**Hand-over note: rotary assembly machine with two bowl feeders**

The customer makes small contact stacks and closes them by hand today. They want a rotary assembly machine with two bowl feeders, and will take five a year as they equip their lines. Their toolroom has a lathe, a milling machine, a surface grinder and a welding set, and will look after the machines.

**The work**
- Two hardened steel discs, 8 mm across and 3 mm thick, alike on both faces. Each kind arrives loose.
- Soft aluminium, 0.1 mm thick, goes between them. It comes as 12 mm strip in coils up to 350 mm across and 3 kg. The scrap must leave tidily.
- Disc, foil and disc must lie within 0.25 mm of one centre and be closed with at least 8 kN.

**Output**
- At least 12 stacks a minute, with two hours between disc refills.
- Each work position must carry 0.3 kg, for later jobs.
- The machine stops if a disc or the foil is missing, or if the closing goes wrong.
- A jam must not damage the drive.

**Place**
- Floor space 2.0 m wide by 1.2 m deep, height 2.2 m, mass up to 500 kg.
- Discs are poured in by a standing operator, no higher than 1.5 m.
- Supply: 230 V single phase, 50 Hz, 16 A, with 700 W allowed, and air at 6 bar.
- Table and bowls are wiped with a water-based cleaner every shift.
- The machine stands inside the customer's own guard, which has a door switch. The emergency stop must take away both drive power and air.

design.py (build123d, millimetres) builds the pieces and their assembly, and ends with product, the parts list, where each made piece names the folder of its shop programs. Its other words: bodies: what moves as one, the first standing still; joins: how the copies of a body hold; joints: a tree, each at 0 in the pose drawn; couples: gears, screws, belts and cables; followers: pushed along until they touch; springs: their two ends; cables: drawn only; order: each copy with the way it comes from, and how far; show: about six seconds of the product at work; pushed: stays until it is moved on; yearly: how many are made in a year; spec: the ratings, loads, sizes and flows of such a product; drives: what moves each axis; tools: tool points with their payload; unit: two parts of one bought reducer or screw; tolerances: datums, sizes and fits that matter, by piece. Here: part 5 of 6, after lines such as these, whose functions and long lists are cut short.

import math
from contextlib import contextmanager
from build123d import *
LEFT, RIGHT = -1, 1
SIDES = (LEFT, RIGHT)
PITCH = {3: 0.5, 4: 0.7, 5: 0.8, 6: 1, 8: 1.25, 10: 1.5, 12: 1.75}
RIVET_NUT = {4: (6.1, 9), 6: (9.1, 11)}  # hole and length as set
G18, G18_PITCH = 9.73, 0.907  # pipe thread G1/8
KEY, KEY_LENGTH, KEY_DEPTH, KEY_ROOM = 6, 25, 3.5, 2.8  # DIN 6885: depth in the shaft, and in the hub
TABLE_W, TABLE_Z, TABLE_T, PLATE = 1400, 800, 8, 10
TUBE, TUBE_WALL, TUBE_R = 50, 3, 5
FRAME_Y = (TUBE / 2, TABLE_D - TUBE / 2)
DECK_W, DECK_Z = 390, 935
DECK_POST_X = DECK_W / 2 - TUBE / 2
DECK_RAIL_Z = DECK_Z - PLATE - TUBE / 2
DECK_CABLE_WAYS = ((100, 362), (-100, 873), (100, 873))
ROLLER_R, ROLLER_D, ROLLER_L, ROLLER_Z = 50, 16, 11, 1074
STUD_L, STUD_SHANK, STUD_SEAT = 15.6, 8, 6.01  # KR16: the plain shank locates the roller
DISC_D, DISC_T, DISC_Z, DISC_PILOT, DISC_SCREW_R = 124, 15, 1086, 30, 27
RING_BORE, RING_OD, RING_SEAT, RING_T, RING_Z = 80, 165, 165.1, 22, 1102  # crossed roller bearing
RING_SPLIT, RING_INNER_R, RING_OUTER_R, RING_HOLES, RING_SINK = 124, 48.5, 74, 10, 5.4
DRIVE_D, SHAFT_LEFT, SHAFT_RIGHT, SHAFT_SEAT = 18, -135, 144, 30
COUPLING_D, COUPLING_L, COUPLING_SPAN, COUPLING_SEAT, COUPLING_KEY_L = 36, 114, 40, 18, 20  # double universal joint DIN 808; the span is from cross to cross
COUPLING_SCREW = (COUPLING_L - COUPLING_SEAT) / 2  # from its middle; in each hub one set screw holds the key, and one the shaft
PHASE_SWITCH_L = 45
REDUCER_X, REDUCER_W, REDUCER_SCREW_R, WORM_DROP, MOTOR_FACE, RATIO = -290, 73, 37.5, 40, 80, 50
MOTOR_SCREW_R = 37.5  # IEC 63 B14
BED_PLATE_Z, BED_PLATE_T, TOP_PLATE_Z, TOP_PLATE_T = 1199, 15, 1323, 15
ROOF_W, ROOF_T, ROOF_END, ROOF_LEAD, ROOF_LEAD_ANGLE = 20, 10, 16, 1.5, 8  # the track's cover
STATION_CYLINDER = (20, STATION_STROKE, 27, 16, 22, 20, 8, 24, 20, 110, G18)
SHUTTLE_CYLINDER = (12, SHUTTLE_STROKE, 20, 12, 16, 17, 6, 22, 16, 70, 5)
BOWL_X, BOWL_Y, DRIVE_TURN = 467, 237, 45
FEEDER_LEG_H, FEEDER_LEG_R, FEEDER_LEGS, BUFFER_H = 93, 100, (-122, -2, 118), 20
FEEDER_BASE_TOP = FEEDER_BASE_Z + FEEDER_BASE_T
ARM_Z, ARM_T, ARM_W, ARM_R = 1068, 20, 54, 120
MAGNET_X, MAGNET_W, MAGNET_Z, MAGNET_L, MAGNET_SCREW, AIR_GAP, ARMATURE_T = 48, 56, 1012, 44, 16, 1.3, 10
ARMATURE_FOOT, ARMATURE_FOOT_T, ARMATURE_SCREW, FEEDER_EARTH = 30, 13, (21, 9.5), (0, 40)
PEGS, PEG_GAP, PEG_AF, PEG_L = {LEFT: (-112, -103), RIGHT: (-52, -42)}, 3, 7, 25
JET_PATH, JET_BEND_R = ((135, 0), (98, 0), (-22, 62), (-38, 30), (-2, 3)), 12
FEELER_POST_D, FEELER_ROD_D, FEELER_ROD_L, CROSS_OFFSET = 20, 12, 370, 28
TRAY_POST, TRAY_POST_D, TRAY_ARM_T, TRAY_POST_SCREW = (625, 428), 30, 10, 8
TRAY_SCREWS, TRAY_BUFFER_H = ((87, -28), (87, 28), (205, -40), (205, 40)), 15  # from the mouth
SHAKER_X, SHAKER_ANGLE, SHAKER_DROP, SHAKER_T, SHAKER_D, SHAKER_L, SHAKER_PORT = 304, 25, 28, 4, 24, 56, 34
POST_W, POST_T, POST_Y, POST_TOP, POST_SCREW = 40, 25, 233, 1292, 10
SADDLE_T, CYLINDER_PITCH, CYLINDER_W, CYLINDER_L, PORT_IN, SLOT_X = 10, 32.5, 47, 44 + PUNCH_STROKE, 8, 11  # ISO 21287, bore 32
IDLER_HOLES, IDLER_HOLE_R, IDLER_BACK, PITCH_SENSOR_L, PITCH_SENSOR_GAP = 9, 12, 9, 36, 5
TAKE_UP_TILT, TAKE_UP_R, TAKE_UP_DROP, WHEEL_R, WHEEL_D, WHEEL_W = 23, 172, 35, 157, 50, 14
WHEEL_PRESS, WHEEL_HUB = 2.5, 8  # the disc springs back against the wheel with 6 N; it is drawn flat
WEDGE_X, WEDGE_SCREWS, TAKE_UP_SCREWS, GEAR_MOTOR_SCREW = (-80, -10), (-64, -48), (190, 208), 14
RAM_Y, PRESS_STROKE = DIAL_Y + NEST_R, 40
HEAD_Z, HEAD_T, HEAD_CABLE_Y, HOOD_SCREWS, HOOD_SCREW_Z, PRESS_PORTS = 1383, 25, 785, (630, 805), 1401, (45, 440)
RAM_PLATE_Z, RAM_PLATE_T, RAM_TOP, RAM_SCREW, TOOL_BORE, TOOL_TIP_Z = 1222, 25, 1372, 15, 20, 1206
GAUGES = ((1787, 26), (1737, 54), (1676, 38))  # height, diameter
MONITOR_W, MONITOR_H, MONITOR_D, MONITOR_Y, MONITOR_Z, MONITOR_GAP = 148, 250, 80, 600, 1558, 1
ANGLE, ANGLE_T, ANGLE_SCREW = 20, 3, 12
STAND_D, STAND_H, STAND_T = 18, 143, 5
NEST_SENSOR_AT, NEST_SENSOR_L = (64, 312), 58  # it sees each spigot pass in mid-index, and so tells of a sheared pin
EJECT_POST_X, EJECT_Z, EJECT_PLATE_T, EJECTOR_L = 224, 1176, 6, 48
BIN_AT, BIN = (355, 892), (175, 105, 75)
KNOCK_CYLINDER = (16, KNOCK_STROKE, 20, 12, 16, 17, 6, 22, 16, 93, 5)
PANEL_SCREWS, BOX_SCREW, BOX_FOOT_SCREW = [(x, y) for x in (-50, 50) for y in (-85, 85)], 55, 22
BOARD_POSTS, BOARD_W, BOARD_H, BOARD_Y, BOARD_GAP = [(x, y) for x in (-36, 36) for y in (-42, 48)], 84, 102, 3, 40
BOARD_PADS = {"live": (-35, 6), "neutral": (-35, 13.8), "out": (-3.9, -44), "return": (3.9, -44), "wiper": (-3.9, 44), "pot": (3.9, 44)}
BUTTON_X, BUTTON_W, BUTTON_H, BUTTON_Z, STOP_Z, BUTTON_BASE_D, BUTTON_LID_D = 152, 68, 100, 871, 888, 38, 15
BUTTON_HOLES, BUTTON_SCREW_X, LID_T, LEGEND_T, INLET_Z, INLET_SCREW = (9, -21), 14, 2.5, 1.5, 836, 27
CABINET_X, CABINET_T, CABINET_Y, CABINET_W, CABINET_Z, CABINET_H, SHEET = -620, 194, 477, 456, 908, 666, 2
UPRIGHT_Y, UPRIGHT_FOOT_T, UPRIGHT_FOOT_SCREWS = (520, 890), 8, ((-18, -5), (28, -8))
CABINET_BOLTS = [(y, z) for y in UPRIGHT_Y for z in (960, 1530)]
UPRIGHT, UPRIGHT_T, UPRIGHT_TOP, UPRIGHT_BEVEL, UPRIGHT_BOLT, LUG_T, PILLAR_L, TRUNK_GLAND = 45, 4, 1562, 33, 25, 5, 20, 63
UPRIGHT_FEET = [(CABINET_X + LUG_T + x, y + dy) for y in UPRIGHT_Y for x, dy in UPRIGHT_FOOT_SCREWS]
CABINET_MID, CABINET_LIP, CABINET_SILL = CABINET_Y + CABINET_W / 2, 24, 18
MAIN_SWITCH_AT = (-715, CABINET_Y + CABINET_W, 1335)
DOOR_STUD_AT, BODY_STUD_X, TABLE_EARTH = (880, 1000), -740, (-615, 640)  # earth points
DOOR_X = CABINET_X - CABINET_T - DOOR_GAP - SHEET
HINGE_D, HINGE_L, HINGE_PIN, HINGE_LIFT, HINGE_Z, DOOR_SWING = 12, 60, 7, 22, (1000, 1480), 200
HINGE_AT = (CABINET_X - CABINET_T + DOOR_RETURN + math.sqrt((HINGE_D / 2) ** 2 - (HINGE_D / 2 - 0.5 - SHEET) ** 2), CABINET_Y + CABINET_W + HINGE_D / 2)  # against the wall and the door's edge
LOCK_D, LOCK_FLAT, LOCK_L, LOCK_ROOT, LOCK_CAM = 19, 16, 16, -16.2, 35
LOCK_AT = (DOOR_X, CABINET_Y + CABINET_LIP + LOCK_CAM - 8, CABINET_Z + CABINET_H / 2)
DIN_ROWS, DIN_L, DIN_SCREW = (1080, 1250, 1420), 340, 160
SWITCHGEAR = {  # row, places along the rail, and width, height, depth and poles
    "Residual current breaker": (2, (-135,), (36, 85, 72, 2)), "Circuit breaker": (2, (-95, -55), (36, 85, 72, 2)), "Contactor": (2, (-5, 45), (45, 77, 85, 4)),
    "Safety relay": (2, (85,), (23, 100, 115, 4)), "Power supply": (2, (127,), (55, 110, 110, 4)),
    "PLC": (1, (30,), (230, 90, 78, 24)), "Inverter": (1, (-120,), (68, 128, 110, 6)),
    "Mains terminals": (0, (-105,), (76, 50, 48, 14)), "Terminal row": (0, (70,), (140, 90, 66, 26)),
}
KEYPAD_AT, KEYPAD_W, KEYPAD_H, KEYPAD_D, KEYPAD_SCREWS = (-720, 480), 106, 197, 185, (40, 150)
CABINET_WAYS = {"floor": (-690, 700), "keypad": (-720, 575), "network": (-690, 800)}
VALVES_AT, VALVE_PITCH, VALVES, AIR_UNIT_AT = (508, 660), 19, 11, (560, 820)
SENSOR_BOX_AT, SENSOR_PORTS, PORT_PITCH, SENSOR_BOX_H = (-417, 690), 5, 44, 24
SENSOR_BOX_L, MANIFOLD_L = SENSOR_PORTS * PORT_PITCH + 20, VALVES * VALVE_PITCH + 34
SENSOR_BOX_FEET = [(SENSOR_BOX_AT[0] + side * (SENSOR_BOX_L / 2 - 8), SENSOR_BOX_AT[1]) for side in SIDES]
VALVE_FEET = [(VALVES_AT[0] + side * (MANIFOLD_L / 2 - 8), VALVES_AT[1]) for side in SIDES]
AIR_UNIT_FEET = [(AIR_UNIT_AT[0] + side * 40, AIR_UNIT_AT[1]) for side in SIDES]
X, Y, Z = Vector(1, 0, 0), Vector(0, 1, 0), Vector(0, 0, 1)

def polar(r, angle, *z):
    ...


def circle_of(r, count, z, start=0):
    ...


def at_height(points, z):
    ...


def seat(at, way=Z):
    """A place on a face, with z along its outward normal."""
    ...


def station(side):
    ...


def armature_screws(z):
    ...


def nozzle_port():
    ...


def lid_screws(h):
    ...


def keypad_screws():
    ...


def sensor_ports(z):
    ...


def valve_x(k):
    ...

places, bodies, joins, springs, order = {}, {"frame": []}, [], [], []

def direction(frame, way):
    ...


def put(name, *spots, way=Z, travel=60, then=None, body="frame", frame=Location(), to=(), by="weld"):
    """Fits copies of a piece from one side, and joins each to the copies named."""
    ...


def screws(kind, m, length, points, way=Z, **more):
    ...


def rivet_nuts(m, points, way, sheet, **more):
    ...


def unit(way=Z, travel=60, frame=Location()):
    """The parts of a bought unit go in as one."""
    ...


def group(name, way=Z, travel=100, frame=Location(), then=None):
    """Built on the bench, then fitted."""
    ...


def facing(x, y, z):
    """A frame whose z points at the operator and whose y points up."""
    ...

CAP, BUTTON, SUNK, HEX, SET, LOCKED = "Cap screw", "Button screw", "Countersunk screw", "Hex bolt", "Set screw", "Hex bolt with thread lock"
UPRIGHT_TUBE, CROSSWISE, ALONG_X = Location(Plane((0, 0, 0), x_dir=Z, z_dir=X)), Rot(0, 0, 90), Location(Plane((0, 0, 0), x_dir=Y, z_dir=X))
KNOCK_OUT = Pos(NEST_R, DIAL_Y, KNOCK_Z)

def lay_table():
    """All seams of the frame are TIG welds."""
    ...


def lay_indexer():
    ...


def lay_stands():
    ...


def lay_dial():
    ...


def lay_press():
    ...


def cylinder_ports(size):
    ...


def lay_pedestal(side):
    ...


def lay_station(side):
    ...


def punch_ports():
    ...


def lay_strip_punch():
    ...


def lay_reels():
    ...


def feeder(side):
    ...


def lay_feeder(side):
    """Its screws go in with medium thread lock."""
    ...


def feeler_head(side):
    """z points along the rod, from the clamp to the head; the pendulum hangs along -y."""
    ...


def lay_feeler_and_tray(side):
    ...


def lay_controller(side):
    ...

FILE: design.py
def lay_buttons():
    inlet = dict(frame=Pos(TUBE / 2 - DECK_POST_X, FRAME_Y[0], INLET_Z) * ALONG_X)
    rivet_nuts(4, [(0, side * INLET_SCREW, 0) for side in SIDES], Z, ["Inlet post-1"], **inlet)
    put("Mains inlet", **inlet)
    screws(CAP, 4, 12, [(0, side * INLET_SCREW, 4) for side in SIDES], **inlet)
    for side, h, z, name in ((LEFT, BUTTON_H, BUTTON_Z, "Button"), (0, BUTTON_W, STOP_Z, "Stop"), (RIGHT, BUTTON_H, BUTTON_Z, "Button")):
        back, face = dict(frame=facing(side * BUTTON_X, 0, z)), dict(frame=facing(side * BUTTON_X, -BUTTON_BASE_D - BUTTON_LID_D, z))
        rivet_nuts(4, [(way * BUTTON_SCREW_X, DECK_RAIL_Z - z, 0) for way in SIDES], Z, ["Front deck rail-1"], **back)
        put(f"{name} box", **back)
        screws(BUTTON, 4, 12, [(way * BUTTON_SCREW_X, DECK_RAIL_Z - z, 3) for way in SIDES], **back)
        with group(f"button lid {side + 2}", -Y):
            put(f"{name} lid", **face)
            if side:
                upper, lower = BUTTON_HOLES
                with unit(-Y, 10):
                    put("Legend holder", Pos(0, upper, 0), **face)
                    put("Legend", Pos(0, upper, 0), **face)
                for y, lift, colour in [(upper, LEGEND_T, "Green"), (lower, 0, "Black")][: 1 + (side == RIGHT)]:
                    with unit(-Y, 45):
                        put("Push button", Pos(0, y, lift), **face)
                        put(f"{colour} cap", Pos(0, y, lift + 6), **face)
                if side == LEFT:
                    put("Blank plug", Pos(0, lower, 0) * Rot(0, 0, 50), travel=12, **face)
            else:
                put("Stop disc", **face)
                put("Emergency stop", Pos(0, 0, LEGEND_T), travel=45, **face)
            put("Button nut", *[seat((0, y, -LID_T), -Z) for y in (BUTTON_HOLES if side else [0])], way=-Z, travel=45, **face)
        screws("Lid screw", 4, 20, at_height(lid_screws(h), -4.5), **face)


GEAR = Location(Plane((CABINET_X - 2 * SHEET - PILLAR_L, CABINET_MID, 0), x_dir=-Y, z_dir=-X))  # the face of the mounting plate
LOCK = Location(Plane(LOCK_AT, x_dir=-Y, z_dir=-X))


def earth_stud(at, way, sheet, then=None, **more):
    put("Cabinet stud", seat(at, way), way=way, travel=10, then=then, to=sheet, **more)  # a discharge weld, on a spot ground bare
    put("Cabinet earth nut", seat(Vector(at) + way * 0.8, way), way=way, travel=18, then=then, **more)

def lay_cabinet():
    angle_x, roof = CABINET_X + LUG_T, CABINET_Z + CABINET_H + SHEET
    for y in UPRIGHT_Y:
        with group(f"upright at {y}"):
            foot = put("Upright foot", Pos(angle_x, y, TABLE_Z))
            put("Upright", Pos(angle_x, y + UPRIGHT_BOLT, TABLE_Z + UPRIGHT_FOOT_T) * Rot(0, 0, -90), to=foot)  # TIG fillet weld
    screws(CAP, 8, 16, at_height(UPRIGHT_FEET, TABLE_Z + UPRIGHT_FOOT_T))
    screws(BUTTON, 4, 8, [(*TABLE_EARTH, TABLE_Z)])
    put("Cabinet lug", *[Pos(CABINET_X, y, z) * ALONG_X for y, z in CABINET_BOLTS], way=-X)
    with group("cabinet", -X):
        shell = put("Cabinet body")
        put("Cabinet sill", *[Pos(CABINET_X - CABINET_T, CABINET_MID, z) * ALONG_X for z in (CABINET_Z, CABINET_Z + CABINET_H - CABINET_SILL)], way=-X, to=shell)  # TIG butt welds, ground flush
        put("Cabinet floor", Pos(0, CABINET_MID, CABINET_Z - SHEET), way=-Z, to=shell)  # stitch welds
        top = put("Cabinet roof", Pos(0, CABINET_MID, roof) * Rot(180, 0, 0), to=shell)
        put("Small grommet", Pos(*CABINET_WAYS["keypad"], roof - SHEET), travel=8, to=top, by="snap")
        put("Trunk gland", seat((*CABINET_WAYS["floor"], CABINET_Z - SHEET), -Z), way=-Z, travel=12)
        put("Trunk gland nut", Pos(*CABINET_WAYS["floor"], CABINET_Z), travel=12)
        earth_stud((BODY_STUD_X, CABINET_Y + SHEET, DOOR_STUD_AT[1]), Y, shell, (-100, 60, 0))
        put("Roof gland", Pos(*CABINET_WAYS["network"], roof), travel=12)
        put("Roof gland nut", seat((*CABINET_WAYS["network"], roof - SHEET), -Z), way=-Z, travel=30)
    put("Plate pillar", *[seat((CABINET_X - SHEET, y, z), -X) for y, z in CABINET_BOLTS], way=-X, travel=20)
    screws(HEX, 8, 20, [(angle_x + UPRIGHT_T, y, z) for y, z in CABINET_BOLTS], X)
    with unit():
        for name in ("Keypad case", "Keypad front", "Keypad instrument"):
            put(name, Pos(*KEYPAD_AT, roof))
        put("Keypad button", *[facing(KEYPAD_AT[0] + side * 20, KEYPAD_AT[1], roof + 155) for side in SIDES])
    screws(BUTTON, 4, 8, at_height(keypad_screws(), roof - SHEET), -Z, travel=30)
    with group("switchgear", -X, 200):
        plate = put("Mounting plate", Pos(0, 0, -SHEET), frame=GEAR)
        rivet_nuts(4, [(side * DIN_SCREW, z, 0) for side in SIDES for z in DIN_ROWS], Z, plate, frame=GEAR)
        rails = put("DIN rail", *[Pos(0, z, 0) for z in DIN_ROWS], frame=GEAR)
        screws(BUTTON, 4, 10, [(side * DIN_SCREW, z, 1) for side in SIDES for z in DIN_ROWS], frame=GEAR)
        for name, (row, spots, _) in SWITCHGEAR.items():
            put(name, *[Pos(x, DIN_ROWS[row], 0) for x in spots], frame=GEAR, travel=10, to=[rails[row]], by="snap")
    screws(HEX, 8, 10, [(CABINET_MID - y, z, 0) for y, z in CABINET_BOLTS], frame=GEAR)
    put("Main switch", seat(MAIN_SWITCH_AT, Y), way=Y, travel=48)
    put("Button nut", seat(Vector(MAIN_SWITCH_AT) - Y * SHEET, -Y), way=-Y, travel=48)
    hung = dict(body="door")
    with group("door", -X):
        door = put("Cabinet door", **hung)
        earth_stud((DOOR_X + SHEET, *DOOR_STUD_AT), X, door, **hung)
        put("Door gasket", Pos(DOOR_X + SHEET, CABINET_MID, CABINET_Z + CABINET_H / 2) * ALONG_X, way=X, to=door, by="glue", **hung)
        with unit(-X, 30):
            put("Lock barrel", LOCK, **hung)
            put("Lock plug", LOCK, body="door lock")
        inside = dict(frame=LOCK, way=-Z, travel=20)
        put("Lock nut", seat((0, 0, -SHEET), -Z), **inside, **hung)
        put("Lock cam", body="door lock", **inside)
        put("Cam washer", seat((0, 0, LOCK_ROOT - 2), -Z), body="door lock", **inside)
        screws(BUTTON, 4, 8, [(0, 0, LOCK_ROOT - 3)], -Z, frame=LOCK, body="door lock")
    for z in HINGE_Z:
        with unit(Y, 20):
            put("Hinge lower half", Pos(*HINGE_AT, z), to=shell)  # MAG fillet welds, tacked with the door in place
            put("Hinge upper half", Pos(*HINGE_AT, z), to=door, **hung)


def lay_pneumatics():
    put("Sensor box", Pos(*SENSOR_BOX_AT, TABLE_Z))
    screws(CAP, 4, 30, at_height(SENSOR_BOX_FEET, TABLE_Z + SENSOR_BOX_H))
    put("Sensor plug", *[Pos(p) for p in sensor_ports(SENSOR_BOX_H)], travel=10, frame=Pos(*SENSOR_BOX_AT, TABLE_Z))
    with unit():
        put("Valve manifold", Pos(*VALVES_AT, TABLE_Z))
        put("Valve coil", *[Pos(VALVES_AT[0] + valve_x(k), VALVES_AT[1], TABLE_Z) for k in range(VALVES)])
    screws(BUTTON, 6, 35, at_height(VALVE_FEET, TABLE_Z + 25))
    put("Air unit", Pos(*AIR_UNIT_AT, TABLE_Z))
    screws(BUTTON, 6, 12, at_height(AIR_UNIT_FEET, TABLE_Z + 4))
    put("Small air elbow", *[seat(p, Y) * Rot(0, 0, -90) for p in cylinder_ports(KNOCK_CYLINDER)], way=Y, travel=8, frame=KNOCK_OUT)
    put("Bin", Pos(*BIN_AT, TABLE_Z), way=Y, travel=120, to=["Right table plate-1"], by="rests")


lay_table()
lay_indexer()
lay_press()
lay_stands()
lay_dial()
for side in SIDES:
    lay_pedestal(side)
    lay_station(side)
lay_strip_punch()
lay_reels()
for side in SIDES:
    lay_feeder(side)
    lay_controller(side)
lay_cabinet()
for side in SIDES:
    lay_feeler_and_tray(side)
lay_buttons()
lay_pneumatics()


def copies(name, piece):
    return [place * piece for place in places[name]]


# ---------------------------------------------------------------- cables and air tubes


def meets(name, copy, point, way, stub=16):
    """Where a cable meets a copy, and a point a little way out."""
    place = places[name][copy - 1]
    return [(place * Pos(Vector(point) + Vector(way) * out)).position for out in (0, stub)]


def lead(d, finish, start, *between, end, body="frame"):
    points = [Vector(p) for p in (*start, *between, *end[::-1])]
    ways = [(b - a).normalized() for a, b in zip([points[0], *points], [*points[1:], points[-1]])]
    for k in (1, -2):  # it leaves its ends straight
        ways[k] = (ways[k] + ways[0 if k > 0 else -1] * 1.5).normalized()
    through = [["frame", [round(c, 2) for c in p], [round(c, 3) for c in way]] for p, way in zip(points, ways)]
    through[-1][0] = body
    return {"d": d, "finish": finish, "through": through}


def shifted(points, *by):
    return [Vector(p) + Vector(by) for p in points]


def terminal(name, pole, row, copy=1):
    w, h, d, poles = SWITCHGEAR[name][2]
    return meets(name, copy, ((pole + 0.5) * w / poles - w / 2, row * 0.38 * h, 0.7 * d), Z, 45 if d < 100 else 40)


SUPPLY_LANE, MAINS_LANES = 1, {0: 5, 4: 9, 5: 12}  # the poles of the motor and of the two feeders


def from_cabinet(lane):
    """From the terminals, through the gland, and along the table. The supply goes straight to the main switch."""
    x, y = CABINET_WAYS["floor"]
    dx, dy = polar(21, 180 - 27 * lane)
    if lane == SUPPLY_LANE:
        inside = [*meets("Main switch", 1, (0, -10, -30), -Y, 30), (-785, 890, 1250), (-770, 850, 1040), (x - 40, y + 55, 985)]
    elif lane in MAINS_LANES:
        inside = [*terminal("Mains terminals", MAINS_LANES[lane], -1), (x - 30, y + 45 + dy, 1000)]
    else:
        inside = [*terminal("Terminal row", 2 * lane - 3, -1), (x - 35, y - 30 + dy, 995)]
    return [*inside, *[(x + dx, y + dy, z) for z in (945, 922, 885, 866)], (-645, 712 + 9 * lane, 818), (-570, 738 + 9 * lane, 808), (-500, 738 + 9 * lane, 807)]


def to_front(lane):
    """Along the inner edge of the left table plate."""
    x = -238 + 8 * lane
    return [*from_cabinet(lane + 1), (x - 50, 747 + 9 * lane, 807), (x, 690, 807), (x, 260, 807)]


def elbow(name, copy):
    return meets(name, copy, (0, 20.8, 13.2) if name == "Air elbow" else (0, 12.8, 9), Y)


def valve(k, row):
    return meets("Valve manifold", 1, (valve_x(k), row * 9, 66), Z, 35)


def plug(copy):
    return meets("Sensor plug", copy, (0, 0, 52), Z, 25)


def reed(name, copy, bore):
    return meets(name, copy, (bore / 2 + 9.65, 0, 0), X, 12)


def coil(copy):
    return meets("Magnet coil", copy, (-16.5, 26, -24.5), (-1, 0, -1), 8)


def feeder_lead(side, *on_table):
    axis = (side * BOWL_X, BOWL_Y)
    return lead(6.5, DARK_CABLE, meets("Feeder socket", 1 + (side == RIGHT), (0, -27, 17), -Y), *on_table, *[(*axis, z) for z in (865, 888, 946, 958)], end=coil(2 + side))


def feeder_earth(side):
    """Its ring lug lies on the stud, between the toothed washer and the lock nut."""
    at = lambda x, y, z: (feeder(side) * Pos(x, y, FEEDER_BASE_TOP + z)).position
    x, y = FEEDER_EARTH
    return lead(2.5, EARTH, [at(0, 0, 2), at(0, 5, 12)], end=[at(x, y - 3.5, 2.5), at(x, y - 14, 6)])


def track_jet(side):
    """Over the track's cover and past the shuttle's cylinder."""
    z = BED_PLATE_Z + BED_PLATE_T + ROOF_T + 9
    return [*elbow("Jet elbow", SIDES.index(side) + 1), *[(station(side) * Pos(u, -side * v, z)).position for u, v in ((-43, -12), (-38, 25), (-40, 70))]]


def gauge_line(name, z, side):
    """Round the press cylinder, to a fitting behind the hatch."""
    at = lambda r, angle: (side * polar(r, angle)[0], RAM_Y + polar(r, angle)[1], z)
    return lead(3, BLACK_CABLE, meets(name, 1, (0, 0, -9), -Z, 4), at(66, -72), at(63, -36), at(63, 0), at(66, 30), at(80, 56), end=[at(57, 75), at(74, 73)])


def into_box(name, copy, h, below):
    return meets(name, copy, (0, LID_T - h / 2, 18), -Y, below + LID_T)[::-1]


def contacts(name, copy):
    return meets(name, copy, (0, -9.5, -35), -Y, 8)


def controller_wires(copy):
    """Live: gland, fuse, rocker, board. Neutral: gland, rocker, board. Then the socket, its earth, the panel's earth and the potentiometer."""
    behind = lambda name, x, y, z, n=copy: meets(name, n, (x, y, z), -Z, 5)
    gland = lambda x: behind("Gland", x, 0, -10, 2 * copy)
    rocker = lambda x, y: behind("Rocker switch", x, y, -22)
    socket = lambda x, y: behind("Feeder socket", x, y, -26)
    board = lambda name: behind("Thyristor board", *BOARD_PADS[name], 0)
    via = lambda x, y, z: (places["Controller panel"][copy - 1] * Pos(x, y, z)).position
    return [
        lead(2, BROWN_WIRE, gland(-2), via(0, -66, -28), via(-26, -45, -26), via(-36, -5, -20), end=meets("Fuse holder", copy, (-5, 0, -20), -X, 6)),
        lead(2, BROWN_WIRE, meets("Fuse holder", copy, (5, 0, -28), X, 6), end=rocker(-8, 6)),
        lead(2, BLUE_TUBE, gland(2), via(45, -48, -20), via(47, 5, -22), end=rocker(8, 6)),
        lead(2, BROWN_WIRE, rocker(-8, -6), end=board("live")),
        lead(2, BLUE_TUBE, rocker(8, -6), end=board("neutral")),
        lead(2, BROWN_WIRE, board("out"), end=socket(9.5, 0)),
        lead(2, BLUE_TUBE, board("return"), end=socket(-9.5, 0)),
        lead(2, EARTH, gland(0), via(20, -78, -14), end=meets("Earth nut", copy, (0, 0, 3.2), Z, 9)),
        lead(2, EARTH, meets("Earth nut", copy, (0, 0, 3.2), Z, 12), via(0, -64, -33), end=socket(0, -16)),
        *[lead(1.5, BLACK_CABLE, board(name), end=behind("Potentiometer", -BOARD_PADS[name][0], -8, -13)) for name in ("pot", "wiper")],
    ]


def feeler_lead(side):
    rod = [feeler_head(side) * Pos(0, 0, -z) for z in (13, 40, FEELER_ROD_L - 20, FEELER_ROD_L + 20, FEELER_ROD_L + 36)]
    return [p.position for p in rod]


BLACK_CABLE, DARK_CABLE, WHITE_CABLE, BLUE_TUBE, CLEAR_TUBE, EARTH = "black rubber", "#6d7074 plastic", "#c4c5c2 plastic", "#1d7fd0 plastic", "#aab4b8 plastic", "#8fb52a plastic"
BROWN_WIRE = "#6b4426 plastic"
FRONT_WAY, LEFT_WAY, RIGHT_WAY = ([(*way, DECK_Z + 22), (*way, DECK_Z - 35)] for way in DECK_CABLE_WAYS)
DOWN_THE_POST = [(0, 226, 1285), (6, 226, 1150), (10, 226, 1050), (45, 238, 1004), (98, 320, 992), *FRONT_WAY]
ACROSS = [(40, 520, 835), (-170, 615, 840), (-270, 630, 890)]
SPARE_LOOP = [(-347 + x, 62 + 1.1 * y, 804 + 3.5 * (turn > 200)) for turn in range(0, 660, 60) for x, y in [polar(56 - turn / 60, -80 - turn)]]
INTO_HOOD = [(150, 890, 1010), (20, 865, 1120), (0, HEAD_CABLE_Y, 1330), (0, HEAD_CABLE_Y, 1410), (0, HEAD_CABLE_Y - 5, 1435)]

# Supply rails
#   230 V 1~ + PE, 16 A: inlet, main switch, residual current breaker 30 mA, then two breakers C6, each through two poles of two contactors in series.
#     First breaker: inverter (3 A), dial motor in delta (1 A), on 4 x 1.5 mm2. The inverter runs the cam one turn and stops it in the dwell; the dial's shear pin takes a jam.
#     Second breaker: each feeder controller (rocker, T 2 A fuse, thyristor board), socket, two magnets (0.8 A), on 3 x 1 mm2; ahead of the contactors, the 24 V supply.
#     Mains has its own covered terminals at the rear of the cabinet, 24 V has 78 at the front; only the main switch's covered input is live when it is off.
#   24 V, 5 A, from the rail supply: PLC, safety relay, counter and both monitors (0.4 A each).
#     PLC outputs (0.5 A), all fed through the safety relay: fifteen valve coils (42 mA each), take-up motor (0.4 A stalled), inverter start.
#     PLC inputs, by the distribution box: ten reed switches, two level feelers, nest, part, phase, pitch and strip sensors; direct: start and stop buttons, press cylinder, pressure switch.
#     A feeler starts its tray's vibrator. The machine stops if a nest comes back full or gets no first disc, or if a monitor finds the pressed stack's height or force wrong.
#     The emergency stop opens both channels of the safety relay, whose three contacts drop both contactors, the dump valve and the supply of the PLC's outputs.
#     The machine works inside the plant's guard, which is not part of it; the guard's door switch goes in series with the stop.
#   Earth: a wire each to cabinet, door, table, motor, controller panels and feeder bases.
#   Air, 6 bar: filter regulator and dump valve, then the manifold. 5/2: stations, shuttles, punch, press, knock-out. Twin 3/2: bowl jets, extractor and ejector, track jets, tray vibrators.
# Cables of several cores are drawn as one, and end at their plug or terminal without lugs
cables = [
    # mains and drives
    lead(11, BLACK_CABLE, to_front(0), (-215, 170, 812), (-150, 110, 830), end=meets("Mains inlet", 1, (22, 0, 8), X, 25)),
    lead(9, DARK_CABLE, from_cabinet(0), (-450, 740, 830), (-400, 720, 1040), end=meets("Motor stator", 1, (-40, 80, -75), -X, 25)),
    lead(6, WHITE_CABLE, to_front(3), (-210, 60, 805), (-204, 10, 807), (-214, -2, 823), (-224, 22, 833), end=meets("Gland", 2, (0, 0, -10), Z, 31)),
    lead(6, WHITE_CABLE, to_front(4), (-150, 185, 815), (150, 170, 815), (206, 90, 805), (225, 25, 806), (272, 2, 818), (288, 22, 833), end=meets("Gland", 4, (0, 0, -10), Z, 31)),
    feeder_lead(LEFT, (-280, 15, 808), *SPARE_LOOP, (-325, 150, 806), (-420, 205, 815)),
    feeder_lead(RIGHT, (285, 32, 808), (335, 90, 805), (350, 200, 805), (425, 228, 818)),
    *[lead(4, BLACK_CABLE, coil(copy), end=coil(copy + 1)) for copy in (1, 3)],
    *[feeder_earth(side) for side in SIDES],
    *controller_wires(1),
    *controller_wires(2),
    # buttons
    lead(5, WHITE_CABLE, to_front(1), (-150, 150, 812), (-128, 20, 800), (-160, -35, 782), (-188, -25, 800), *into_box("Button box", 1, BUTTON_H, 8), end=contacts("Push button", 1)),
    lead(5, WHITE_CABLE, to_front(2), (-150, 165, 812), (-20, 40, 815), *into_box("Stop box", 1, BUTTON_W, 18), end=contacts("Emergency stop", 1)),
    lead(5, WHITE_CABLE, to_front(2), (-150, 175, 820), (120, 60, 802), (128, -8, 796), *into_box("Button box", 2, BUTTON_H, 16), end=contacts("Push button", 3)),
    *[lead(3, WHITE_CABLE, meets("Push button", 3, (side * 9.5, 0, -35), X * side, 8), end=meets("Push button", 2, (side * 9.5, 0, -35), X * side, 8)) for side in SIDES],
    # trunks
    lead(8, BLACK_CABLE, from_cabinet(6)[:-3], (-630, 692, 820), end=meets("Sensor box", 1, (-SENSOR_BOX_L / 2, 0, 12), -X, 40)),
    lead(8, DARK_CABLE, from_cabinet(7), (-200, 801, 806), (200, 780, 806), (330, 715, 830), end=meets("Valve coil", 1, (-9, 43, 50), -X, 30)),
    lead(5, DARK_CABLE, from_cabinet(8), (-200, 810, 806), (200, 812, 806), (420, 820, 900), end=meets("Air unit", 1, (-50, 0, 165), -X, 30)),
    lead(6, DARK_CABLE, from_cabinet(9), (-250, 826, 810), (-150, 850, 825), *LEFT_WAY[::-1], (-105, 850, 1350), (-140, 740, 1560), end=meets("Press monitor", 1, (0, 30, -MONITOR_D), -Z, 25)),
    lead(6, DARK_CABLE, from_cabinet(10), (-200, 838, 808), (40, 860, 830), *RIGHT_WAY[::-1], (105, 850, 1350), (140, 740, 1560), end=meets("Press monitor", 2, (0, 30, -MONITOR_D), -Z, 25)),
    lead(4, BLACK_CABLE, from_cabinet(11), (-250, 842, 810), (-145, 858, 820), *shifted(LEFT_WAY[::-1], 10, 0, 0), (-20, 865, 1120), *shifted(INTO_HOOD[2:], -10, 0, 0), end=meets("Press cylinder", 1, (0, 57, 100), Y, 22)),
    *[lead(2.5, finish, meets("Take-up terminal", copy, (0, 0, 0), -Z, 10), (50, 358, 1690), *shifted([(10, 362, 1560), (0, 356, 1490), (0, 350, 1464), (0, 350, 1438), (24, 364, 1430), (36, 335, 1430), (30, 262, 1385),
           *DOWN_THE_POST, (60, 600, 830), (-200, 792, 812)], 3 * copy - 4.5, 0, 0), end=from_cabinet(12)) for copy, finish in ((1, "red plastic"), (2, BLACK_CABLE))],
    # sensors
    lead(5, BLACK_CABLE, feeler_lead(LEFT), (-300, 635, 1260), (-372, 625, 1080), (-395, 660, 950), end=plug(3)),
    lead(5, WHITE_CABLE, feeler_lead(RIGHT), (222, 655, 1300), (205, 665, 1240), (215, 655, 1120), (240, 640, 1000), (215, 630, 850), *ACROSS[1:], (-335, 690, 922), end=plug(10)),
    *[lead(3, BLACK_CABLE, reed("Station reed switch", copy, 20), *shifted([(-205, 470, 1350), (-300, 500, 1200), (-352, 520, 1080), (-372, 640, 940)], 0, 0, 4 * copy), end=plug(4)) for copy in (1, 2)],
    *[lead(3, BLACK_CABLE, reed("Shuttle reed switch", copy, 12), *shifted([(-290, 420, 1190), (-338, 450, 1060), (-350, 520, 985), (-410, 590, 950), (-450, 655, 925)], 0, 4 * copy, 0), end=plug(2)) for copy in (1, 2)],
    *[lead(3, BLACK_CABLE, reed("Station reed switch", copy, 20), *shifted([(215, 440, 1360), (268, 500, 1200), (268, 545, 930), (200, 600, 835), *ACROSS[1:], (-365, 675, 930)], 0, 4 * copy - 14, 0), end=plug(9)) for copy in (3, 4)],
    *[lead(3, BLACK_CABLE, reed("Shuttle reed switch", copy, 12), *shifted([(275, 420, 1170), (278, 520, 930), (200, 590, 828), *ACROSS[1:], (-405, 680, 935)], 0, 4 * copy - 20, 0), end=plug(8)) for copy in (3, 4)],
    lead(4, DARK_CABLE, meets("Nest sensor", 1, (0, 0, -NEST_SENSOR_L - 8), -Z), (90, 330, 1005), *shifted(FRONT_WAY, -8, 8, 0), *ACROSS, (-315, 665, 915), end=plug(5)),
    lead(4, DARK_CABLE, meets("Phase switch", 1, (0, 0, -PHASE_SWITCH_L - 8), -Z), (114, 402, 1032), (104, 378, 1000), *shifted(FRONT_WAY, 0, 12, 0), *shifted(ACROSS, 0, 5, 0), (-315, 670, 915), end=plug(5)),
    lead(3, BLACK_CABLE, meets("Punch reed switch", 1, (0, -8, 0), Z, 8), (-28, 245, 1322), *shifted(DOWN_THE_POST, -12, 0, 0), *shifted(ACROSS, 0, 15, 5), (-450, 700, 938), end=plug(7)),
    lead(4, BLACK_CABLE, meets("Strip sensor", 1, (0, 0, -52), -Z, 5), (-50, 300, 1495), (-36, 300, 1440), (-28, 262, 1400), *shifted(DOWN_THE_POST, -7, 0, 0), *shifted(ACROSS, 0, 10, 5), (-445, 695, 938), end=plug(7)),
    lead(3, BLACK_CABLE, meets("Pitch sensor", 1, (0, 0, -PITCH_SENSOR_L - 8), -Z, 10), (-55, 385, 1430), (-45, 350, 1440), (-38, 290, 1425), (-30, 258, 1400), *shifted(DOWN_THE_POST, -10, -5, 0), *shifted(ACROSS, 0, 20, 5), (-490, 665, 938), end=plug(1)),
    lead(4, DARK_CABLE, meets("Part sensor", 1, (0, 0, -NEST_SENSOR_L - 8), -Z), (114, 356, 1005), *shifted(FRONT_WAY, 9, -5, 0), *shifted(ACROSS, 0, 25, 0), (-490, 710, 945), end=plug(6)),
    lead(3, BLACK_CABLE, reed("Knock-out reed switch", 1, 16), (170, 400, 975), (135, 352, 975), *shifted(FRONT_WAY, 11, 3, 0), *shifted(ACROSS, 0, 29, 0), (-490, 714, 945), end=plug(6)),
    # in the cabinet
    lead(3, EARTH, terminal("Mains terminals", 2, -1), (-770, 760, 1020), (-765, 600, 1000), end=meets("Cabinet earth nut", 1, (5.5, 0, 6.8), Z, 20)),
    lead(3, EARTH, terminal("Mains terminals", 0, -1), (-745, 850, 960), (-770, 880, 935), (-785, 890, 965), end=meets("Cabinet earth nut", 2, (5.5, 0, 6.8), Z, 20), body="door"),
    lead(4, EARTH, terminal("Mains terminals", 3, -1), (-715, 735, 990), (*CABINET_WAYS["floor"], 935), (*CABINET_WAYS["floor"], 870), (-665, 660, 835), end=[(*TABLE_EARTH, TABLE_Z + z) for z in (2.2, 18)]),
    lead(4, EARTH, meets("Main switch", 1, (-10, 0, -30), -X, 15), (-745, 890, 1300), end=terminal("Mains terminals", 1, 1)),  # the supply's earth core goes on past the switch
    lead(7, BLACK_CABLE, meets("Main switch", 1, (0, 10, -30), Y, 25), end=terminal("Residual current breaker", 0, 1)),
    lead(7, BLACK_CABLE, terminal("Residual current breaker", 1, -1), end=terminal("Circuit breaker", 0, -1)),
    lead(5, BLACK_CABLE, terminal("Circuit breaker", 1, -1), end=terminal("Circuit breaker", 0, -1, 2)),
    lead(7, BLACK_CABLE, terminal("Circuit breaker", 0, 1), end=terminal("Contactor", 0, 1)),
    lead(5, BLACK_CABLE, terminal("Circuit breaker", 0, 1, 2), end=terminal("Contactor", 2, 1)),
    lead(5, BLACK_CABLE, terminal("Circuit breaker", 1, 1, 2), (-765, 680, 1500), end=terminal("Power supply", 3, 1)),
    lead(7, BLACK_CABLE, terminal("Contactor", 1, -1), end=terminal("Contactor", 1, -1, 2)),
    lead(7, BLACK_CABLE, terminal("Contactor", 0, 1, 2), (-780, 760, 1400), end=terminal("Inverter", 1, 1)),
    lead(5, BLACK_CABLE, terminal("Contactor", 2, 1, 2), (-785, 730, 1350), (-775, 770, 1170), end=terminal("Mains terminals", 10, 1)),
    lead(7, BLACK_CABLE, terminal("Inverter", 1, -1), end=terminal("Mains terminals", 5, 1)),
    lead(4, BLUE_TUBE, terminal("PLC", 1, 1), end=terminal("Inverter", 4, 1)),
    lead(4, BLUE_TUBE, terminal("Power supply", 0, -1), end=terminal("Safety relay", 3, -1)),
    lead(4, BLUE_TUBE, terminal("Power supply", 3, -1), end=terminal("PLC", 20, 1)),
    lead(4, BLUE_TUBE, terminal("Safety relay", 0, -1), end=terminal("Contactor", 3, -1, 2)),
    lead(4, BLUE_TUBE, terminal("Safety relay", 1, -1), end=terminal("PLC", 15, 1)),  # the outputs' supply
    lead(4, BLUE_TUBE, terminal("Safety relay", 2, -1), (-775, 640, 1250), end=terminal("Terminal row", 3, 1)),
    lead(12, BLUE_TUBE, terminal("PLC", 21, -1), end=terminal("Terminal row", 12, 1)),
    lead(6, DARK_CABLE, terminal("PLC", 23, 1), (-775, 545, 1400), (-770, 560, 1490), (*CABINET_WAYS["keypad"], 1550), (*CABINET_WAYS["keypad"], 1585), end=meets("Keypad instrument", 1, (0, 95, 18), -Z, 4)),
    lead(11, WHITE_CABLE, terminal("PLC", 3, 1), (-775, 790, 1400), (-750, 800, 1470), (*CABINET_WAYS["network"], 1500), (*CABINET_WAYS["network"], 1550), (*CABINET_WAYS["network"], 1610), (-650, 800, 1800), end=[(-657, 800, 1980), (-655, 800, 1940)]),  # to the plant's network
    # air and oil
    *[gauge_line(name, z, side) for name, (z, _), side in zip(("Oil glass", "Force gauge", "Air gauge"), GAUGES, (RIGHT, LEFT, RIGHT))],
    lead(8, BLUE_TUBE, meets("Air unit", 1, (-66, 0, 122), -X), (470, 780, 860), end=meets("Valve manifold", 1, (0, 46, 12), Y, 30)),
    *[lead(6, CLEAR_TUBE, elbow("Air elbow", copy), *shifted([(-30, 410, 1350), (120, 530, 1350), (205, 610, 1310), (235, 665, 1230), (300, 665, 1000)], 0, 8 * row, 0), end=valve(0, row)) for copy, row in ((3, -1), (4, 1))],
    *[lead(6, CLEAR_TUBE, elbow("Air elbow", copy), *shifted([(95, 440, 1365), (215, 500, 1350), (250, 560, 1220), (330, 620, 1000)], 0, 8 * row, 0), end=valve(4, row)) for copy, row in ((5, -1), (6, 1))],
    *[lead(4, CLEAR_TUBE, elbow("Small air elbow", copy), *shifted([(-185, 520, 1230), (-190, 590, 1130), (-180, 592, 985), (-120, 592, 950), (200, 592, 950), (370, 640, 950)], 0, 3 * row, 0), end=valve(1, row)) for copy, row in ((1, -1), (2, 1))],
    *[lead(4, CLEAR_TUBE, elbow("Small air elbow", copy), *shifted([(215, 462, 1268), (262, 505, 1235), (310, 560, 1080), (440, 630, 960)], 0, 3 * row, 0), end=valve(5, row)) for copy, row in ((3, -1), (4, 1))],
    *[lead(6, CLEAR_TUBE, elbow("Air elbow", copy), *shifted([(30, 236, 1318), (4, 222, 1280), *DOWN_THE_POST[1:], (150, 450, 835), (320, 590, 850)], 3 * row + 3, -5, 0), end=valve(2, row)) for copy, row in ((7, -1), (8, 1))],
    *[lead(6, CLEAR_TUBE, valve(3, row), *shifted([(330, 800, 980), *INTO_HOOD], 4 * row + 4, 0, 0), *[(-30, 765, 1780), (-52, 750, 1830)][: row + 1], end=elbow("Air elbow", copy)) for copy, row in ((1, -1), (2, 1))],
    lead(4, BLUE_TUBE, valve(6, -1), (330, 575, 860), (150, 420, 822), (-215, 330, 822), (-275, 225, 900), (-200, 215, 1050), (-178, 200, 1125), (-200, 192, 1196), end=meets("Jet tube", 1, (JET_PATH[0][0], 0, 0), (0.7, -0.7, 0.2), 20), body="left bowl"),
    lead(4, BLUE_TUBE, valve(6, 1), (570, 520, 950), (590, 390, 1080), (665, 260, 1195), (712, 200, 1196), (742, 188, 1190), (728, 190, 1224), end=elbow("Small air elbow", 5), body="right bowl"),
    *[lead(4, CLEAR_TUBE, elbow("Small air elbow", copy), (300, 520 + 3 * row, 1000), (480, 595 + 3 * row, 965), end=valve(8, row)) for copy, row in ((6, -1), (7, 1))],
    lead(4, CLEAR_TUBE, track_jet(LEFT), (-232, 400, 1130), (-215, 470, 995), (-190, 565, 965), (-120, 586, 957), (200, 586, 957), (490, 610, 975), end=valve(9, -1)),
    lead(4, CLEAR_TUBE, track_jet(RIGHT), (245, 410, 1150), (295, 520, 1050), (500, 620, 985), end=valve(9, 1)),
    lead(4, CLEAR_TUBE, elbow("Jet elbow", 3), (-815, 245, 1283), (-790, 305, 1294), (-720, 350, 1296), (-660, 440, 1240), (-635, 452, 1150), (-615, 452, 900), (-595, 448, 835), (-540, 440, 815), (-450, 440, 812), (-250, 440, 812), (150, 440, 815), (330, 570, 850), (520, 600, 950), end=valve(10, -1)),
    lead(4, CLEAR_TUBE, elbow("Jet elbow", 4), (815, 245, 1283), (790, 305, 1294), (720, 350, 1296), (660, 440, 1240), (635, 455, 1150), (615, 560, 1000), end=valve(10, 1)),
    lead(6, CLEAR_TUBE, valve(7, 1), (400, 560, 1000), (265, 485, 1180), end=meets("Ejector", 1, (24, 0, 16), X)),
    lead(6, CLEAR_TUBE, valve(7, -1), (340, 560, 850), (150, 400, 830), (-215, 300, 832), (-262, 200, 930), (-225, 150, 1020), end=meets("Venturi", 1, (30, 0, 51), X, 20)),
]


# ---------------------------------------------------------------- what is made, and what is bought

STAINLESS, STEEL, SHEET_STEEL, C45, TOOL_STEEL = "stainless steel 304", "mild steel S235", "steel DC01", "steel C45", "tool steel O1"
SHAFT_STEEL, ALUMINIUM, ACETAL = "hardened shaft steel", "aluminium 6061-T6", "acetal (POM)"
BRIGHT, BLACKENED, ZINC, ANODISED = "stainless steel", "blackened steel", "zinc steel", "aluminium"
BLACK, GREEN, CREAM, BEIGE, GREY = "#17171a paint", "#4d7524 paint", "#efe6cc paint", "#9b9680 paint", "#b9bdbd paint"
BLACK_PLASTIC, GREY_PLASTIC, CREAM_PLASTIC, BLUE_PLASTIC, RED_PLASTIC = "#141416 plastic", "#c9cccd plastic", "#cfcbb8 plastic", "#1f62c4 plastic", "#c4201c plastic"
STANDARDS = {CAP: "ISO4762", BUTTON: "ISO7380", SUNK: "ISO10642", HEX: "ISO4017", LOCKED: "ISO4017", SET: "ISO4026", "Lid screw": "ISO4762"}
# The screws in table, deck and bowls are stainless, and so are all others of their kind or size; they get anti-seize paste where they get no thread lock
WIPED = (BUTTON, LOCKED, *[f"{CAP} {size}" for size in ("M4x30", "M5x12", "M6x20", "M8x16", "M8x20", "M8x25", "M8x30", "M8x70", "M10x25")])


def made(material, finish, *names, **more):
    return {name: {"folder": name.lower().replace(" ", "_").replace("-", "_"), "material": material, "finish": finish, **more} for name in names}


def bought(what, material=None, finish=None, grams=None, *threads):
    said = {"bought": what, "material": material, "finish": finish, "grams": grams, "threads": [t for some in threads for t in some]}
    return {word: value for word, value in said.items() if value}


def thread(d, length, points, way=Z, pitch=None, male=False):
    """Threads that start at the points and run against the way given."""
    return [{"male": male, "d": d, "pitch": pitch or PITCH[d], "from": list(Vector(p)), "to": list(Vector(p) - Vector(way) * length)} for p in points]


def stud(d, start, end, pitch=None):
    return thread(d, start - end, [(0, 0, start)], pitch=pitch, male=True)


def nut(d, height, pitch=None):
    return thread(d, height, [(0, 0, height)], pitch=pitch)


def round_cylinder(name, size):
    bore, stroke, _, _, nose, nose_l, rod, out, rod_thread, _, port = size
    what = f"round air cylinder ISO 6432 {bore} x {stroke}, magnetic piston, {round(0.6 * math.pi * bore**2 / 4)} N at 6 bar"
    ports = thread(port, 5, cylinder_ports(size), Y, G18_PITCH if port == G18 else None)
    return {f"{name} cylinder": bought(what, "aluminium", "#c8c6bd steel", round(bore**2 * (stroke + 100) / 400), stud(nose, nose_l, 0, 1.5), ports),
            f"{name} piston": bought(what, "stainless steel", "chrome", 3 * bore, stud(rod, out + rod_thread, out)),
            f"{name} switch band": {**bought(f"band clip for a sensor on a {bore} mm cylinder", "stainless steel", BRIGHT, bore / 12), "flexible": True},
            f"{name} reed switch": bought("reed switch 24 V, with a clip for its band", "PA6", BLACK_PLASTIC, 3)}


def gauge(name, what, grams):
    return {name: bought(what, "brass", "chrome", grams, stud(G18, 0, -9, G18_PITCH)), f"{name} face": bought(what, "plastic", "#d9dcd6 plastic", grams / 100)}


CROSSED_ROLLER = "bolted crossed roller bearing 80 x 165 x 22, static 50.9 kN"  # with a seal on each side
TAPER_BEARING = "tapered roller bearing ISO 355, 20 x 47 x 15.25 (30204)"
WORM_REDUCER = "worm gear reducer size 040, 50:1, hollow shaft 18, 45 N m, for IEC 63 B14"
DOUBLE_JOINT = "double universal joint DIN 808, 36 x 114, plain bearings, keyed bores 18 H7, 140 N m"
DIAL_MOTOR = "three-phase induction motor, IEC frame 63 B14, 0.18 kW, 1350 rpm, 230/400 V"
PRESS_CYLINDER = "air-over-oil press cylinder 100 x 40, with stroke and force sensors, 10 kN at 6 bar"
PUNCH_CYLINDER = "compact air cylinder ISO 21287 32 x 40, magnetic piston, 483 N at 6 bar"
TAKE_UP_MOTOR = "gear motor 37 mm, 24 V, 20 rpm, 0.9 N m"
MAGNET = "vibrator solenoid with its armature, 230 V 50 Hz, 90 VA, 300 N"
MONITOR = "press force and stroke monitor 24 V, with keypad"
FEELER = "pendulum level switch 24 V"
KEYPAD = "batch counter 24 V in its case, with two buttons"
MANIFOLD = "valve manifold, 7 solenoid valves 5/2 and 4 twin 3/2, 24 V 1 W, G1/8"
PUSH_BUTTON = "push button 22 mm, 1 NO, 24 V"
ROCKER = "lit rocker switch, 2 poles, 250 V 16 A, cut-out 28.5 x 22"
HINGE, CAM_LOCK = "weld-on lift-off hinge 12 x 60 with a door flag, for 30 kg a pair", "quarter-turn lock 19 x 16, with key"
KNOB, LEGEND = "control knob 32 mm for a 6 mm D shaft, with cap", "legend holder for a 22 mm button"

pieces = {
    **made(STAINLESS, BRIGHT, "Long rail", "Long tie", "Leg", "Leg plate", "Cross rail", "Cross tie", "Inlet post", "Deck post", "Front deck rail", "Rear deck rail", "Deck beam",
           "Left table plate", "Right table plate", "Deck", "Upright", "Upright foot", "Cabinet lug", "Controller bracket", "Feeder leg", "Left bowl", "Right bowl", "Left ramp",
           "Right ramp", "Left spiral", "Right spiral", "Left top ledge", "Right top ledge", "Outlet rail", "Outlet cover", "Outlet fairing", "Rim guard", "Rim lip", "Wiper blade", "Small wiper blade",
           "Jet tube", "Jet nozzle", "Floor cone", "Cone spacer", "Refill tray", "Vibrator bracket", "Tray post", "Tray arm",
           "Left feeler post", "Right feeler post", "Feeler rod", "Stand post", "Ejector post", "Knock-out post", "Knock-out hub", "Extractor plate", "Sensor plate", "Ejector plate", "Cup bar", "Delivery tube", "Idler pin",
           "Reducer bracket", "Shaft guard", "Cover shim"),
    **made(ALUMINIUM, ANODISED, "Bed beam", "Dial", "Bowl foot", "Cross clamp", "Idler", "Reel hub", "Reel washer", "Motor wedge", "Sensor holder", "Monitor angle",
           "Cylinder saddle", "Punch slide", "Ram plate", "Track cover"),
    **made("cast iron", GREY, "Indexer housing"),
    **made(STEEL, GREY, "Indexer base", "Bearing cover"),
    **made(STEEL, ZINC, "Phase bracket", "Phase cam", "Magnet bracket", "Leaf clamp", "Leaf shim", "Spindle collar", "Stripper", "Die block", "Punch retainer", "Dial cap"),
    **made(STEEL, BLACK, "Pedestal foot", "Pedestal", "Pedestal rib", "Post foot", "Foot strap", "Reel post", "Mast", "Crossbar", "Idler bar"),
    **made(STEEL, BLACKENED, "Station spacer", "Top plate", "Carriage", "Drop guide", "Nose block", "Cam spacer", "Feeder base", "Spring block", "Cross arm"),
    **made(C45, BLACKENED, "Left track plate", "Right track plate", "Stop block"),
    **made(C45, "steel", "Output plate", "Roller disc", "Cam shaft", "Drive shaft", "Reel spindle", "Ram", "Pusher holder", "Anvil", "Press guide", "Die pillar"),
    **made("case-hardening steel 16MnCr5", "steel", "Barrel cam"),
    **made(TOOL_STEEL, "steel", "Nest", "Left shuttle", "Right shuttle", "Pusher", "Press tool", "Die bush", "Drop sleeve"),
    **made(SHAFT_STEEL, "chrome", "Guide rod"),
    **made("spring steel", BLACKENED, "Leaf spring"),
    **made("spring steel", "steel", "Brake spring"),
    **made(STEEL, CREAM, "Press foot", "Press cheek", "Anvil plate", "Press head"),
    **made(SHEET_STEEL, CREAM, "Hood front", "Hood back", "Hood lid", "Hatch"),
    **made(SHEET_STEEL, GREEN, "Feeder cover"),
    **made(SHEET_STEEL, BEIGE, "Cabinet body", "Cabinet sill", "Cabinet floor", "Cabinet roof", "Cabinet door"),
    **made("galvanised steel DX51D", ZINC, "Mounting plate"),
    **made("aluminium 5052-H32", "#c9cccd paint", "Controller panel"),
    **made("aluminium 5052-H32", ANODISED, "Take-up bracket"),
    **made(ACETAL, BLACK_PLASTIC, "Cover band"),
    **made(ACETAL, "#6d7f9c plastic", "Dust cup"),
    **made("acrylic", "clear", "Reel disc", "Reel core"),
    **made("felt", "#77746c felt", "Drag felt"),
    **made("FR4", "green", "Thyristor board"),
    **{name: bought(f"{STANDARDS[name.rsplit(' ', 1)[0]]} {name.rsplit(' ', 1)[1]}", finish=BLACKENED if "Lid" in name else BRIGHT if name.startswith(WIPED) else ZINC) for name in places if name.rsplit(" ", 1)[0] in STANDARDS},

    "Foot nut": bought("ISO4035 M12"),
    "Sensor nut": bought("ISO4035 M12x1"),
    "Large sensor nut": bought("thin nut M18 x 1", "brass", "nickel", 6, nut(18, 4, 1)),
    "Rod nut": bought("ISO4035 M10x1.25"),
    **{name: bought("ISO4035 M6") for name in ("Shuttle nut", "Knock-out nut")},
    "Leg nut": bought("ISO4035 M8"),
    "Vibrator nut": bought("ISO7040 M6"),
    "Earth lock nut": bought("ISO10511 M4"),
    "Toothed washer": bought("toothed lock washer DIN 6798 A 4.3, drawn as tightened", "spring steel", ZINC, 0.2),
    "Wide washer": bought("hardened clamping washer DIN 6340 M8, 23 x 4", "steel", BLACKENED, 11),
    "Anvil nut": bought("ISO4035 M16x1.5"),
    "Spindle nut": bought("ISO7040 M10"),  # set to take the bearings' play out, no tighter
    "Washer": bought("ISO7089 M6"),
    "Large washer": bought("ISO7089 M8", finish=BRIGHT),
    **{f"Rivet nut {m}": bought(f"rivet nut M{m}, flush head, stainless", "stainless steel", BRIGHT, round(m * m / 13, 1), thread(m, length - 4, [(0, 0, -4)])) for m, (_, length) in RIVET_NUT.items()},
    "Dowel": bought("ISO2338 8x20"),
    "Small dowel": bought("ISO2338 5x20"),
    "Knock-out pin": bought("hardened dowel pin DIN 6325, 4 m6 x 50", "steel", "steel", 5),
    "Shear pin": bought("brass shear pin 2 x 20, grooved under its head, shears at 780 N", "brass", "brass", 0.6),
    "Disc spring": bought("disc spring 20 x 10.2 x 1.1, 1.55 high when free, drawn as fitted", "spring steel", BLACKENED, 2),
    "Spring seat washer": bought("ISO7089 M10"),
    "Shoulder screw": bought("shoulder screw 10 x 20, M8, ISO 7379, 12.9", "steel", BLACKENED, 27, stud(8, 0, -13)),
    "Grease nipple": bought("cone-headed grease nipple, straight, M10 x 1", "steel", ZINC, 6, stud(10, 0, -5.5, 1)),
    "Drain plug": bought("screw plug DIN908 M12x1.5, steel, hexagon socket 6", "steel", ZINC, 14, stud(12, 0, -12, 1.5)),
    "Idler bearing inner ring": bought("BEARING 608"),
    "Idler bearing outer ring": bought("BEARING 608"),
    "Reel bearing inner ring": bought("BEARING 6901"),
    "Reel bearing outer ring": bought("BEARING 6901"),
    "Key": bought("parallel key DIN6885 A 6 x 6 x 25", "steel", "steel", 7),
    "Coupling key": bought("square-ended parallel key DIN6885 B 6 x 6 x 20, steel C45", C45, "steel", 5.65),
    "Levelling foot": bought("stainless machine foot, base 60, stem M12 x 70, 500 kg", "stainless steel", BRIGHT, 160, stud(12, 90, 28)),
    "Crossed roller outer ring": bought(CROSSED_ROLLER, "steel", "steel", 1400),
    "Crossed roller inner ring": bought(CROSSED_ROLLER, "steel", "steel", 1200, thread(5, RING_T, circle_of(RING_INNER_R, RING_HOLES, RING_T))),
    "Cam roller": bought("needle cam follower KR16, 16 x 11, stud M6", "hardened steel", "steel", 19, stud(6, DISC_Z - ROLLER_Z + STUD_L, DISC_Z - ROLLER_Z + STUD_SHANK)),
    "Taper bearing cone": bought(TAPER_BEARING, "steel", "steel", 80),
    "Taper bearing cup": bought(TAPER_BEARING, "steel", "steel", 40),
    "Shaft seal": bought("rotary shaft seal 20 x 35 x 7", "rubber NBR", "black rubber", 6),
    "Phase switch": bought("inductive proximity switch M12 x 1, 24 V PNP", "brass", "nickel", 30, stud(12, 0, -PHASE_SWITCH_L, 1)),
    "Nest sensor": bought("inductive proximity switch M18 x 1, 24 V PNP", "brass", "nickel", 65, stud(18, 0, -NEST_SENSOR_L, 1)),
    "Part sensor": bought("laser distance sensor M18 x 1, 20 to 80 mm, spot 1 mm, 24 V PNP", "brass", "nickel", 70, stud(18, 0, -NEST_SENSOR_L, 1)),
    "Pitch sensor": bought("diffuse photoelectric sensor M5 x 0.5, range 10 mm, 24 V PNP", "stainless steel", BRIGHT, 5, stud(5, 0, -PITCH_SENSOR_L, 0.5)),
    "Small sensor nut": bought("ISO4035 M5x0.5"),
    "Brake shim": bought("shim ring DIN 988, 16 x 22 x 0.5", "steel", "steel", 0.7),
    "Strip sensor": bought("diffuse photoelectric sensor M18 x 1, 24 V PNP", "brass", "nickel", 70, stud(18, 52, -38, 1)),
    "Coupling": bought(DOUBLE_JOINT, "hardened steel", BLACKENED, 170),
    "Coupling hub": bought(DOUBLE_JOINT, "steel", BLACKENED, 150, *[thread(6, (COUPLING_D - DRIVE_D) / 2 - slot, [way * COUPLING_D / 2 + Z * COUPLING_SCREW], way) for way, slot in ((X, 0), (Y, KEY_ROOM))]),
    "Coupling cross": bought(DOUBLE_JOINT, "hardened steel", "steel", 47),
    "Reducer housing": bought(WORM_REDUCER, "aluminium", "#8f9498 paint", 1300, thread(6, 12, [(REDUCER_W / 2, y, z) for y, z, _ in circle_of(REDUCER_SCREW_R, 4, 0, 45)], X)),
    "Reducer cap": bought(WORM_REDUCER, "rubber NBR", "black rubber", 10),
    "Worm wheel": bought(WORM_REDUCER, "bronze", "bronze", 700),
    "Worm": bought(WORM_REDUCER, "steel", "steel", 290),
    "Motor stator": bought(DIAL_MOTOR, "aluminium", "#8f9498 paint", 3100, thread(5, 10, circle_of(MOTOR_SCREW_R, 4, 0, 45))),
    "Motor cowl": bought(DIAL_MOTOR, "steel", "#8f9498 paint", 200),
    "Motor rotor": bought(DIAL_MOTOR, "steel", "steel", 1000),
    "Suction nozzle": bought("suction nozzle M10 x 1, side port M8 x 1", "brass", "nickel", 50, stud(10, 0, -STAND_T, 1), thread(8, 6, [nozzle_port().position], direction(nozzle_port(), Z), 1)),
    "Hose tail": bought("hose tail 13, M8 x 1", "brass", "nickel", 20, stud(8, 0, -5, 1)),
    "Suction hose": {**bought("PVC hose 13 x 19", "PVC", "#b9bda8 plastic", 15), "tube": 19},
    "Hose clip": bought("stepless ear clip for a 19 mm hose", "stainless steel", BRIGHT, 1.2),
    "Venturi": bought("in-line venturi vacuum generator, 6 bar, bore 8", "brass", "brass", 210),
    "Ejector": bought("ring jet conveyor, bore 12, M16 x 1.5, 6 bar", "aluminium", ANODISED, 55, stud(16, 0, -9, 1.5), thread(4, 5, [(13, 0, EJECTOR_L - 7)], X)),
    "Press cylinder": bought(PRESS_CYLINDER, "steel", GREY, 17000, thread(G18, 6, [(0, 57, z) for z in PRESS_PORTS], Y, G18_PITCH)),
    "Press piston": bought(PRESS_CYLINDER, "steel", "chrome", 3000, thread(20, 27, [(0, 0, RAM_TOP - HEAD_Z - HEAD_T)], -Z, 1.5)),
    "Air elbow": bought("push-in elbow G1/8 with flow control, 6 mm tube, 10 bar", "brass", "nickel", 22, stud(G18, 0, -4.5, G18_PITCH)),
    **{name: bought("push-in elbow M5 with flow control, 4 mm tube, 10 bar", "brass", "nickel", 8, stud(5, 0, -4.5)) for name in ("Small air elbow", "Jet elbow")},
    "Tray vibrator": bought("air piston vibrator 24 x 56, stud M6, port M5, 8000 blows a minute, 60 N at 6 bar", "aluminium", ANODISED, 95, stud(6, 14, 0), thread(5, 5, [(0, SHAKER_D / 2, -SHAKER_PORT)], Y)),
    "Tray buffer": bought("rubber buffer mount 15 x 15 M4, stud 10 mm and tapped hole", "rubber NR", "black rubber", 8, stud(4, 0, -TRAY_ARM_T), thread(4, 4, [(0, 0, TRAY_BUFFER_H)])),  # its ends are steel
    # bushes and seals are sold oversize for an H7 seat, and drawn as pressed in
    "Ram bush": bought("sintered bronze bush 30 x 38 x 25", "sintered bronze", "bronze", 72),
    "Pillar bush": bought("sintered bronze bush 16 x 22 x 30", "sintered bronze", "bronze", 36),
    "Guide bush": bought("sintered bronze bush 10 x 14 x 15", "sintered bronze", "bronze", 8),
    **gauge("Oil glass", "oil sight glass 26, G1/8", 25),
    **gauge("Force gauge", "back-entry pressure gauge 54, 0 to 160 bar, G1/8", 110),
    **gauge("Air gauge", "back-entry pressure gauge 38, 0 to 10 bar, G1/8", 60),
    "Gauge nut": bought("lock nut G1/8", "brass", "brass", 4, nut(G18, 4, G18_PITCH)),
    "Press monitor": bought(MONITOR, "steel", CREAM, 1900, *[thread(4, 9, [(side * (MONITOR_W / 2 + MONITOR_GAP - ANGLE_SCREW), y, -MONITOR_D / 4) for side in SIDES], way) for y, way in ((0, -Y), (MONITOR_H, Y))]),
    "Monitor keypad": bought(MONITOR, "plastic", "#a9b0ae plastic", 40),
    "Monitor display": bought(MONITOR, "glass", "#5d7f72 plastic", 30),
    **round_cylinder("Station", STATION_CYLINDER),
    **round_cylinder("Shuttle", SHUTTLE_CYLINDER),
    **round_cylinder("Knock-out", KNOCK_CYLINDER),
    "Punch cylinder": bought(PUNCH_CYLINDER, "aluminium", ANODISED, 340, thread(G18, 5, [(x, y, z - POST_TOP - SADDLE_T) for x, y, z in punch_ports()], -Y, G18_PITCH)),
    "Punch piston": bought(PUNCH_CYLINDER, "stainless steel", "chrome", 105, stud(10, -7, -26, 1.25)),
    "Strip punch": bought("punch with ejector pin ISO 8020 E, 8 x 56, HSS, ground", "hardened steel", "steel", 22),
    "Punch guide": bought("drill bush DIN 179 A, 8 x 12 x 10, hardened and ground", "hardened steel", "steel", 5),
    "Punch reed switch": bought("reed switch 24 V for a 4 mm slot, with its clip", "PA6", BLACK_PLASTIC, 2),
    "Cable saddle": bought("cable saddle clamp 16 x 6.5", "PA6", BLACK_PLASTIC, 4),
    "Take-up motor": bought(TAKE_UP_MOTOR, "steel", "#b8b6ac steel", 240, thread(3, 7, [(0, side * GEAR_MOTOR_SCREW, 0) for side in SIDES])),
    "Take-up end cap": bought(TAKE_UP_MOTOR, "plastic", BLACK_PLASTIC, 15),
    "Take-up terminal": bought(TAKE_UP_MOTOR, "plastic", RED_PLASTIC, 1),
    "Take-up shaft": bought(TAKE_UP_MOTOR, "steel", "steel", 15),
    "Friction wheel": bought("friction wheel 50 x 14 on a metal hub, bore 6", "rubber NBR", "black rubber", 25, thread(4, 5, [(8, 0, WHEEL_W + WHEEL_HUB / 2)], X)),
    "Reel knob": bought("star knob 63, M10", "bakelite", BLACK_PLASTIC, 75, thread(10, 19, [(0, 0, 0)], -Z)),
    "Magnet core": bought(MAGNET, "electrical steel", "steel", 520, thread(6, 11, [(side * MAGNET_SCREW, 0, 0) for side in SIDES], -Y)),
    "Armature": bought(MAGNET, "electrical steel", "steel", 500, thread(6, ARMATURE_FOOT_T, armature_screws(ARM_Z - MAGNET_Z))),
    "Magnet coil": bought(MAGNET, "copper", BLACK_PLASTIC, 260),
    "Isolator": bought("rubber buffer mount 30 x 20 M8, two studs 20 mm", "rubber NR", "black rubber", 45, stud(8, 0, -20), stud(8, BUFFER_H + 20, BUFFER_H)),  # its studs are steel
    "Wiper peg": bought("hexagon standoff M4 x 25, female-female, 7 across flats, stainless", "stainless steel", BRIGHT, 6, nut(4, PEG_L)),
    "Board pillar": bought("hexagon standoff M3 x 40, female-female, 5.5 across flats, nylon", "PA6", "white plastic", 1, nut(3, BOARD_GAP)),
    "Plate pillar": bought("hexagon standoff M8 x 20, female-female, 13 across flats, steel", "steel", ZINC, 15, nut(8, PILLAR_L)),
    "Controller box": bought("enclosure 116 x 186 x 75, IP54", "ABS V0", GREY_PLASTIC, 260, thread(4, 12, at_height(PANEL_SCREWS, 0))),
    "Potentiometer": bought("potentiometer 24 mm, 470k linear, 6 mm D shaft", "steel", ZINC, 18, stud(10, 9, 0, 0.75)),
    "Earth stud": bought("weld stud ISO 13918 PT M4 x 8, aluminium", "aluminium", ANODISED, 0.3, stud(4, 8, 0.8)),
    "Base stud": bought("weld stud ISO 13918 PT M4 x 8, steel", "steel", "copper", 0.9, stud(4, 8, 0.8)),
    "Cabinet stud": bought("weld stud ISO 13918 PT M8 x 16, steel", "steel", "copper", 6.5, stud(8, 16, 0.8)),
    "Cabinet earth nut": bought("ISO4032 M8"),
    "Earth nut": bought("ISO4032 M4"),
    "Potentiometer nut": bought("panel nut M10 x 0.75", "brass", "nickel", 1, nut(10, 2.5, 0.75)),
    "Speed knob": bought(KNOB, "ABS", BLACK_PLASTIC, 6),
    "Knob cap": bought(KNOB, "ABS", "#3d86c6 plastic", 1),
    "Rocker switch": bought(ROCKER, "PA6", BLACK_PLASTIC, 12),
    "Rocker": bought(ROCKER, "PC", "#8c1414 plastic", 2),
    "Fuse holder": bought("panel fuse holder with a fuse 5 x 20, T 2 A, 250 V", "PBT", BLACK_PLASTIC, 8, stud(12, 0, -12, 1.5)),
    **{name: bought("cable gland M12 x 1.5, for 4 to 7 mm", "PA6", GREY_PLASTIC, 4, stud(12, 0, -10, 1.5)) for name in ("Gland", "Feeder gland")},
    "Gland nut": bought("lock nut M12 x 1.5", "PA6", GREY_PLASTIC, 1, nut(12, 5, 1.5)),
    "Roof gland": bought("cable gland M20 x 1.5, for 8 to 13 mm", "PA6", GREY_PLASTIC, 10, stud(20, 0, -10, 1.5)),
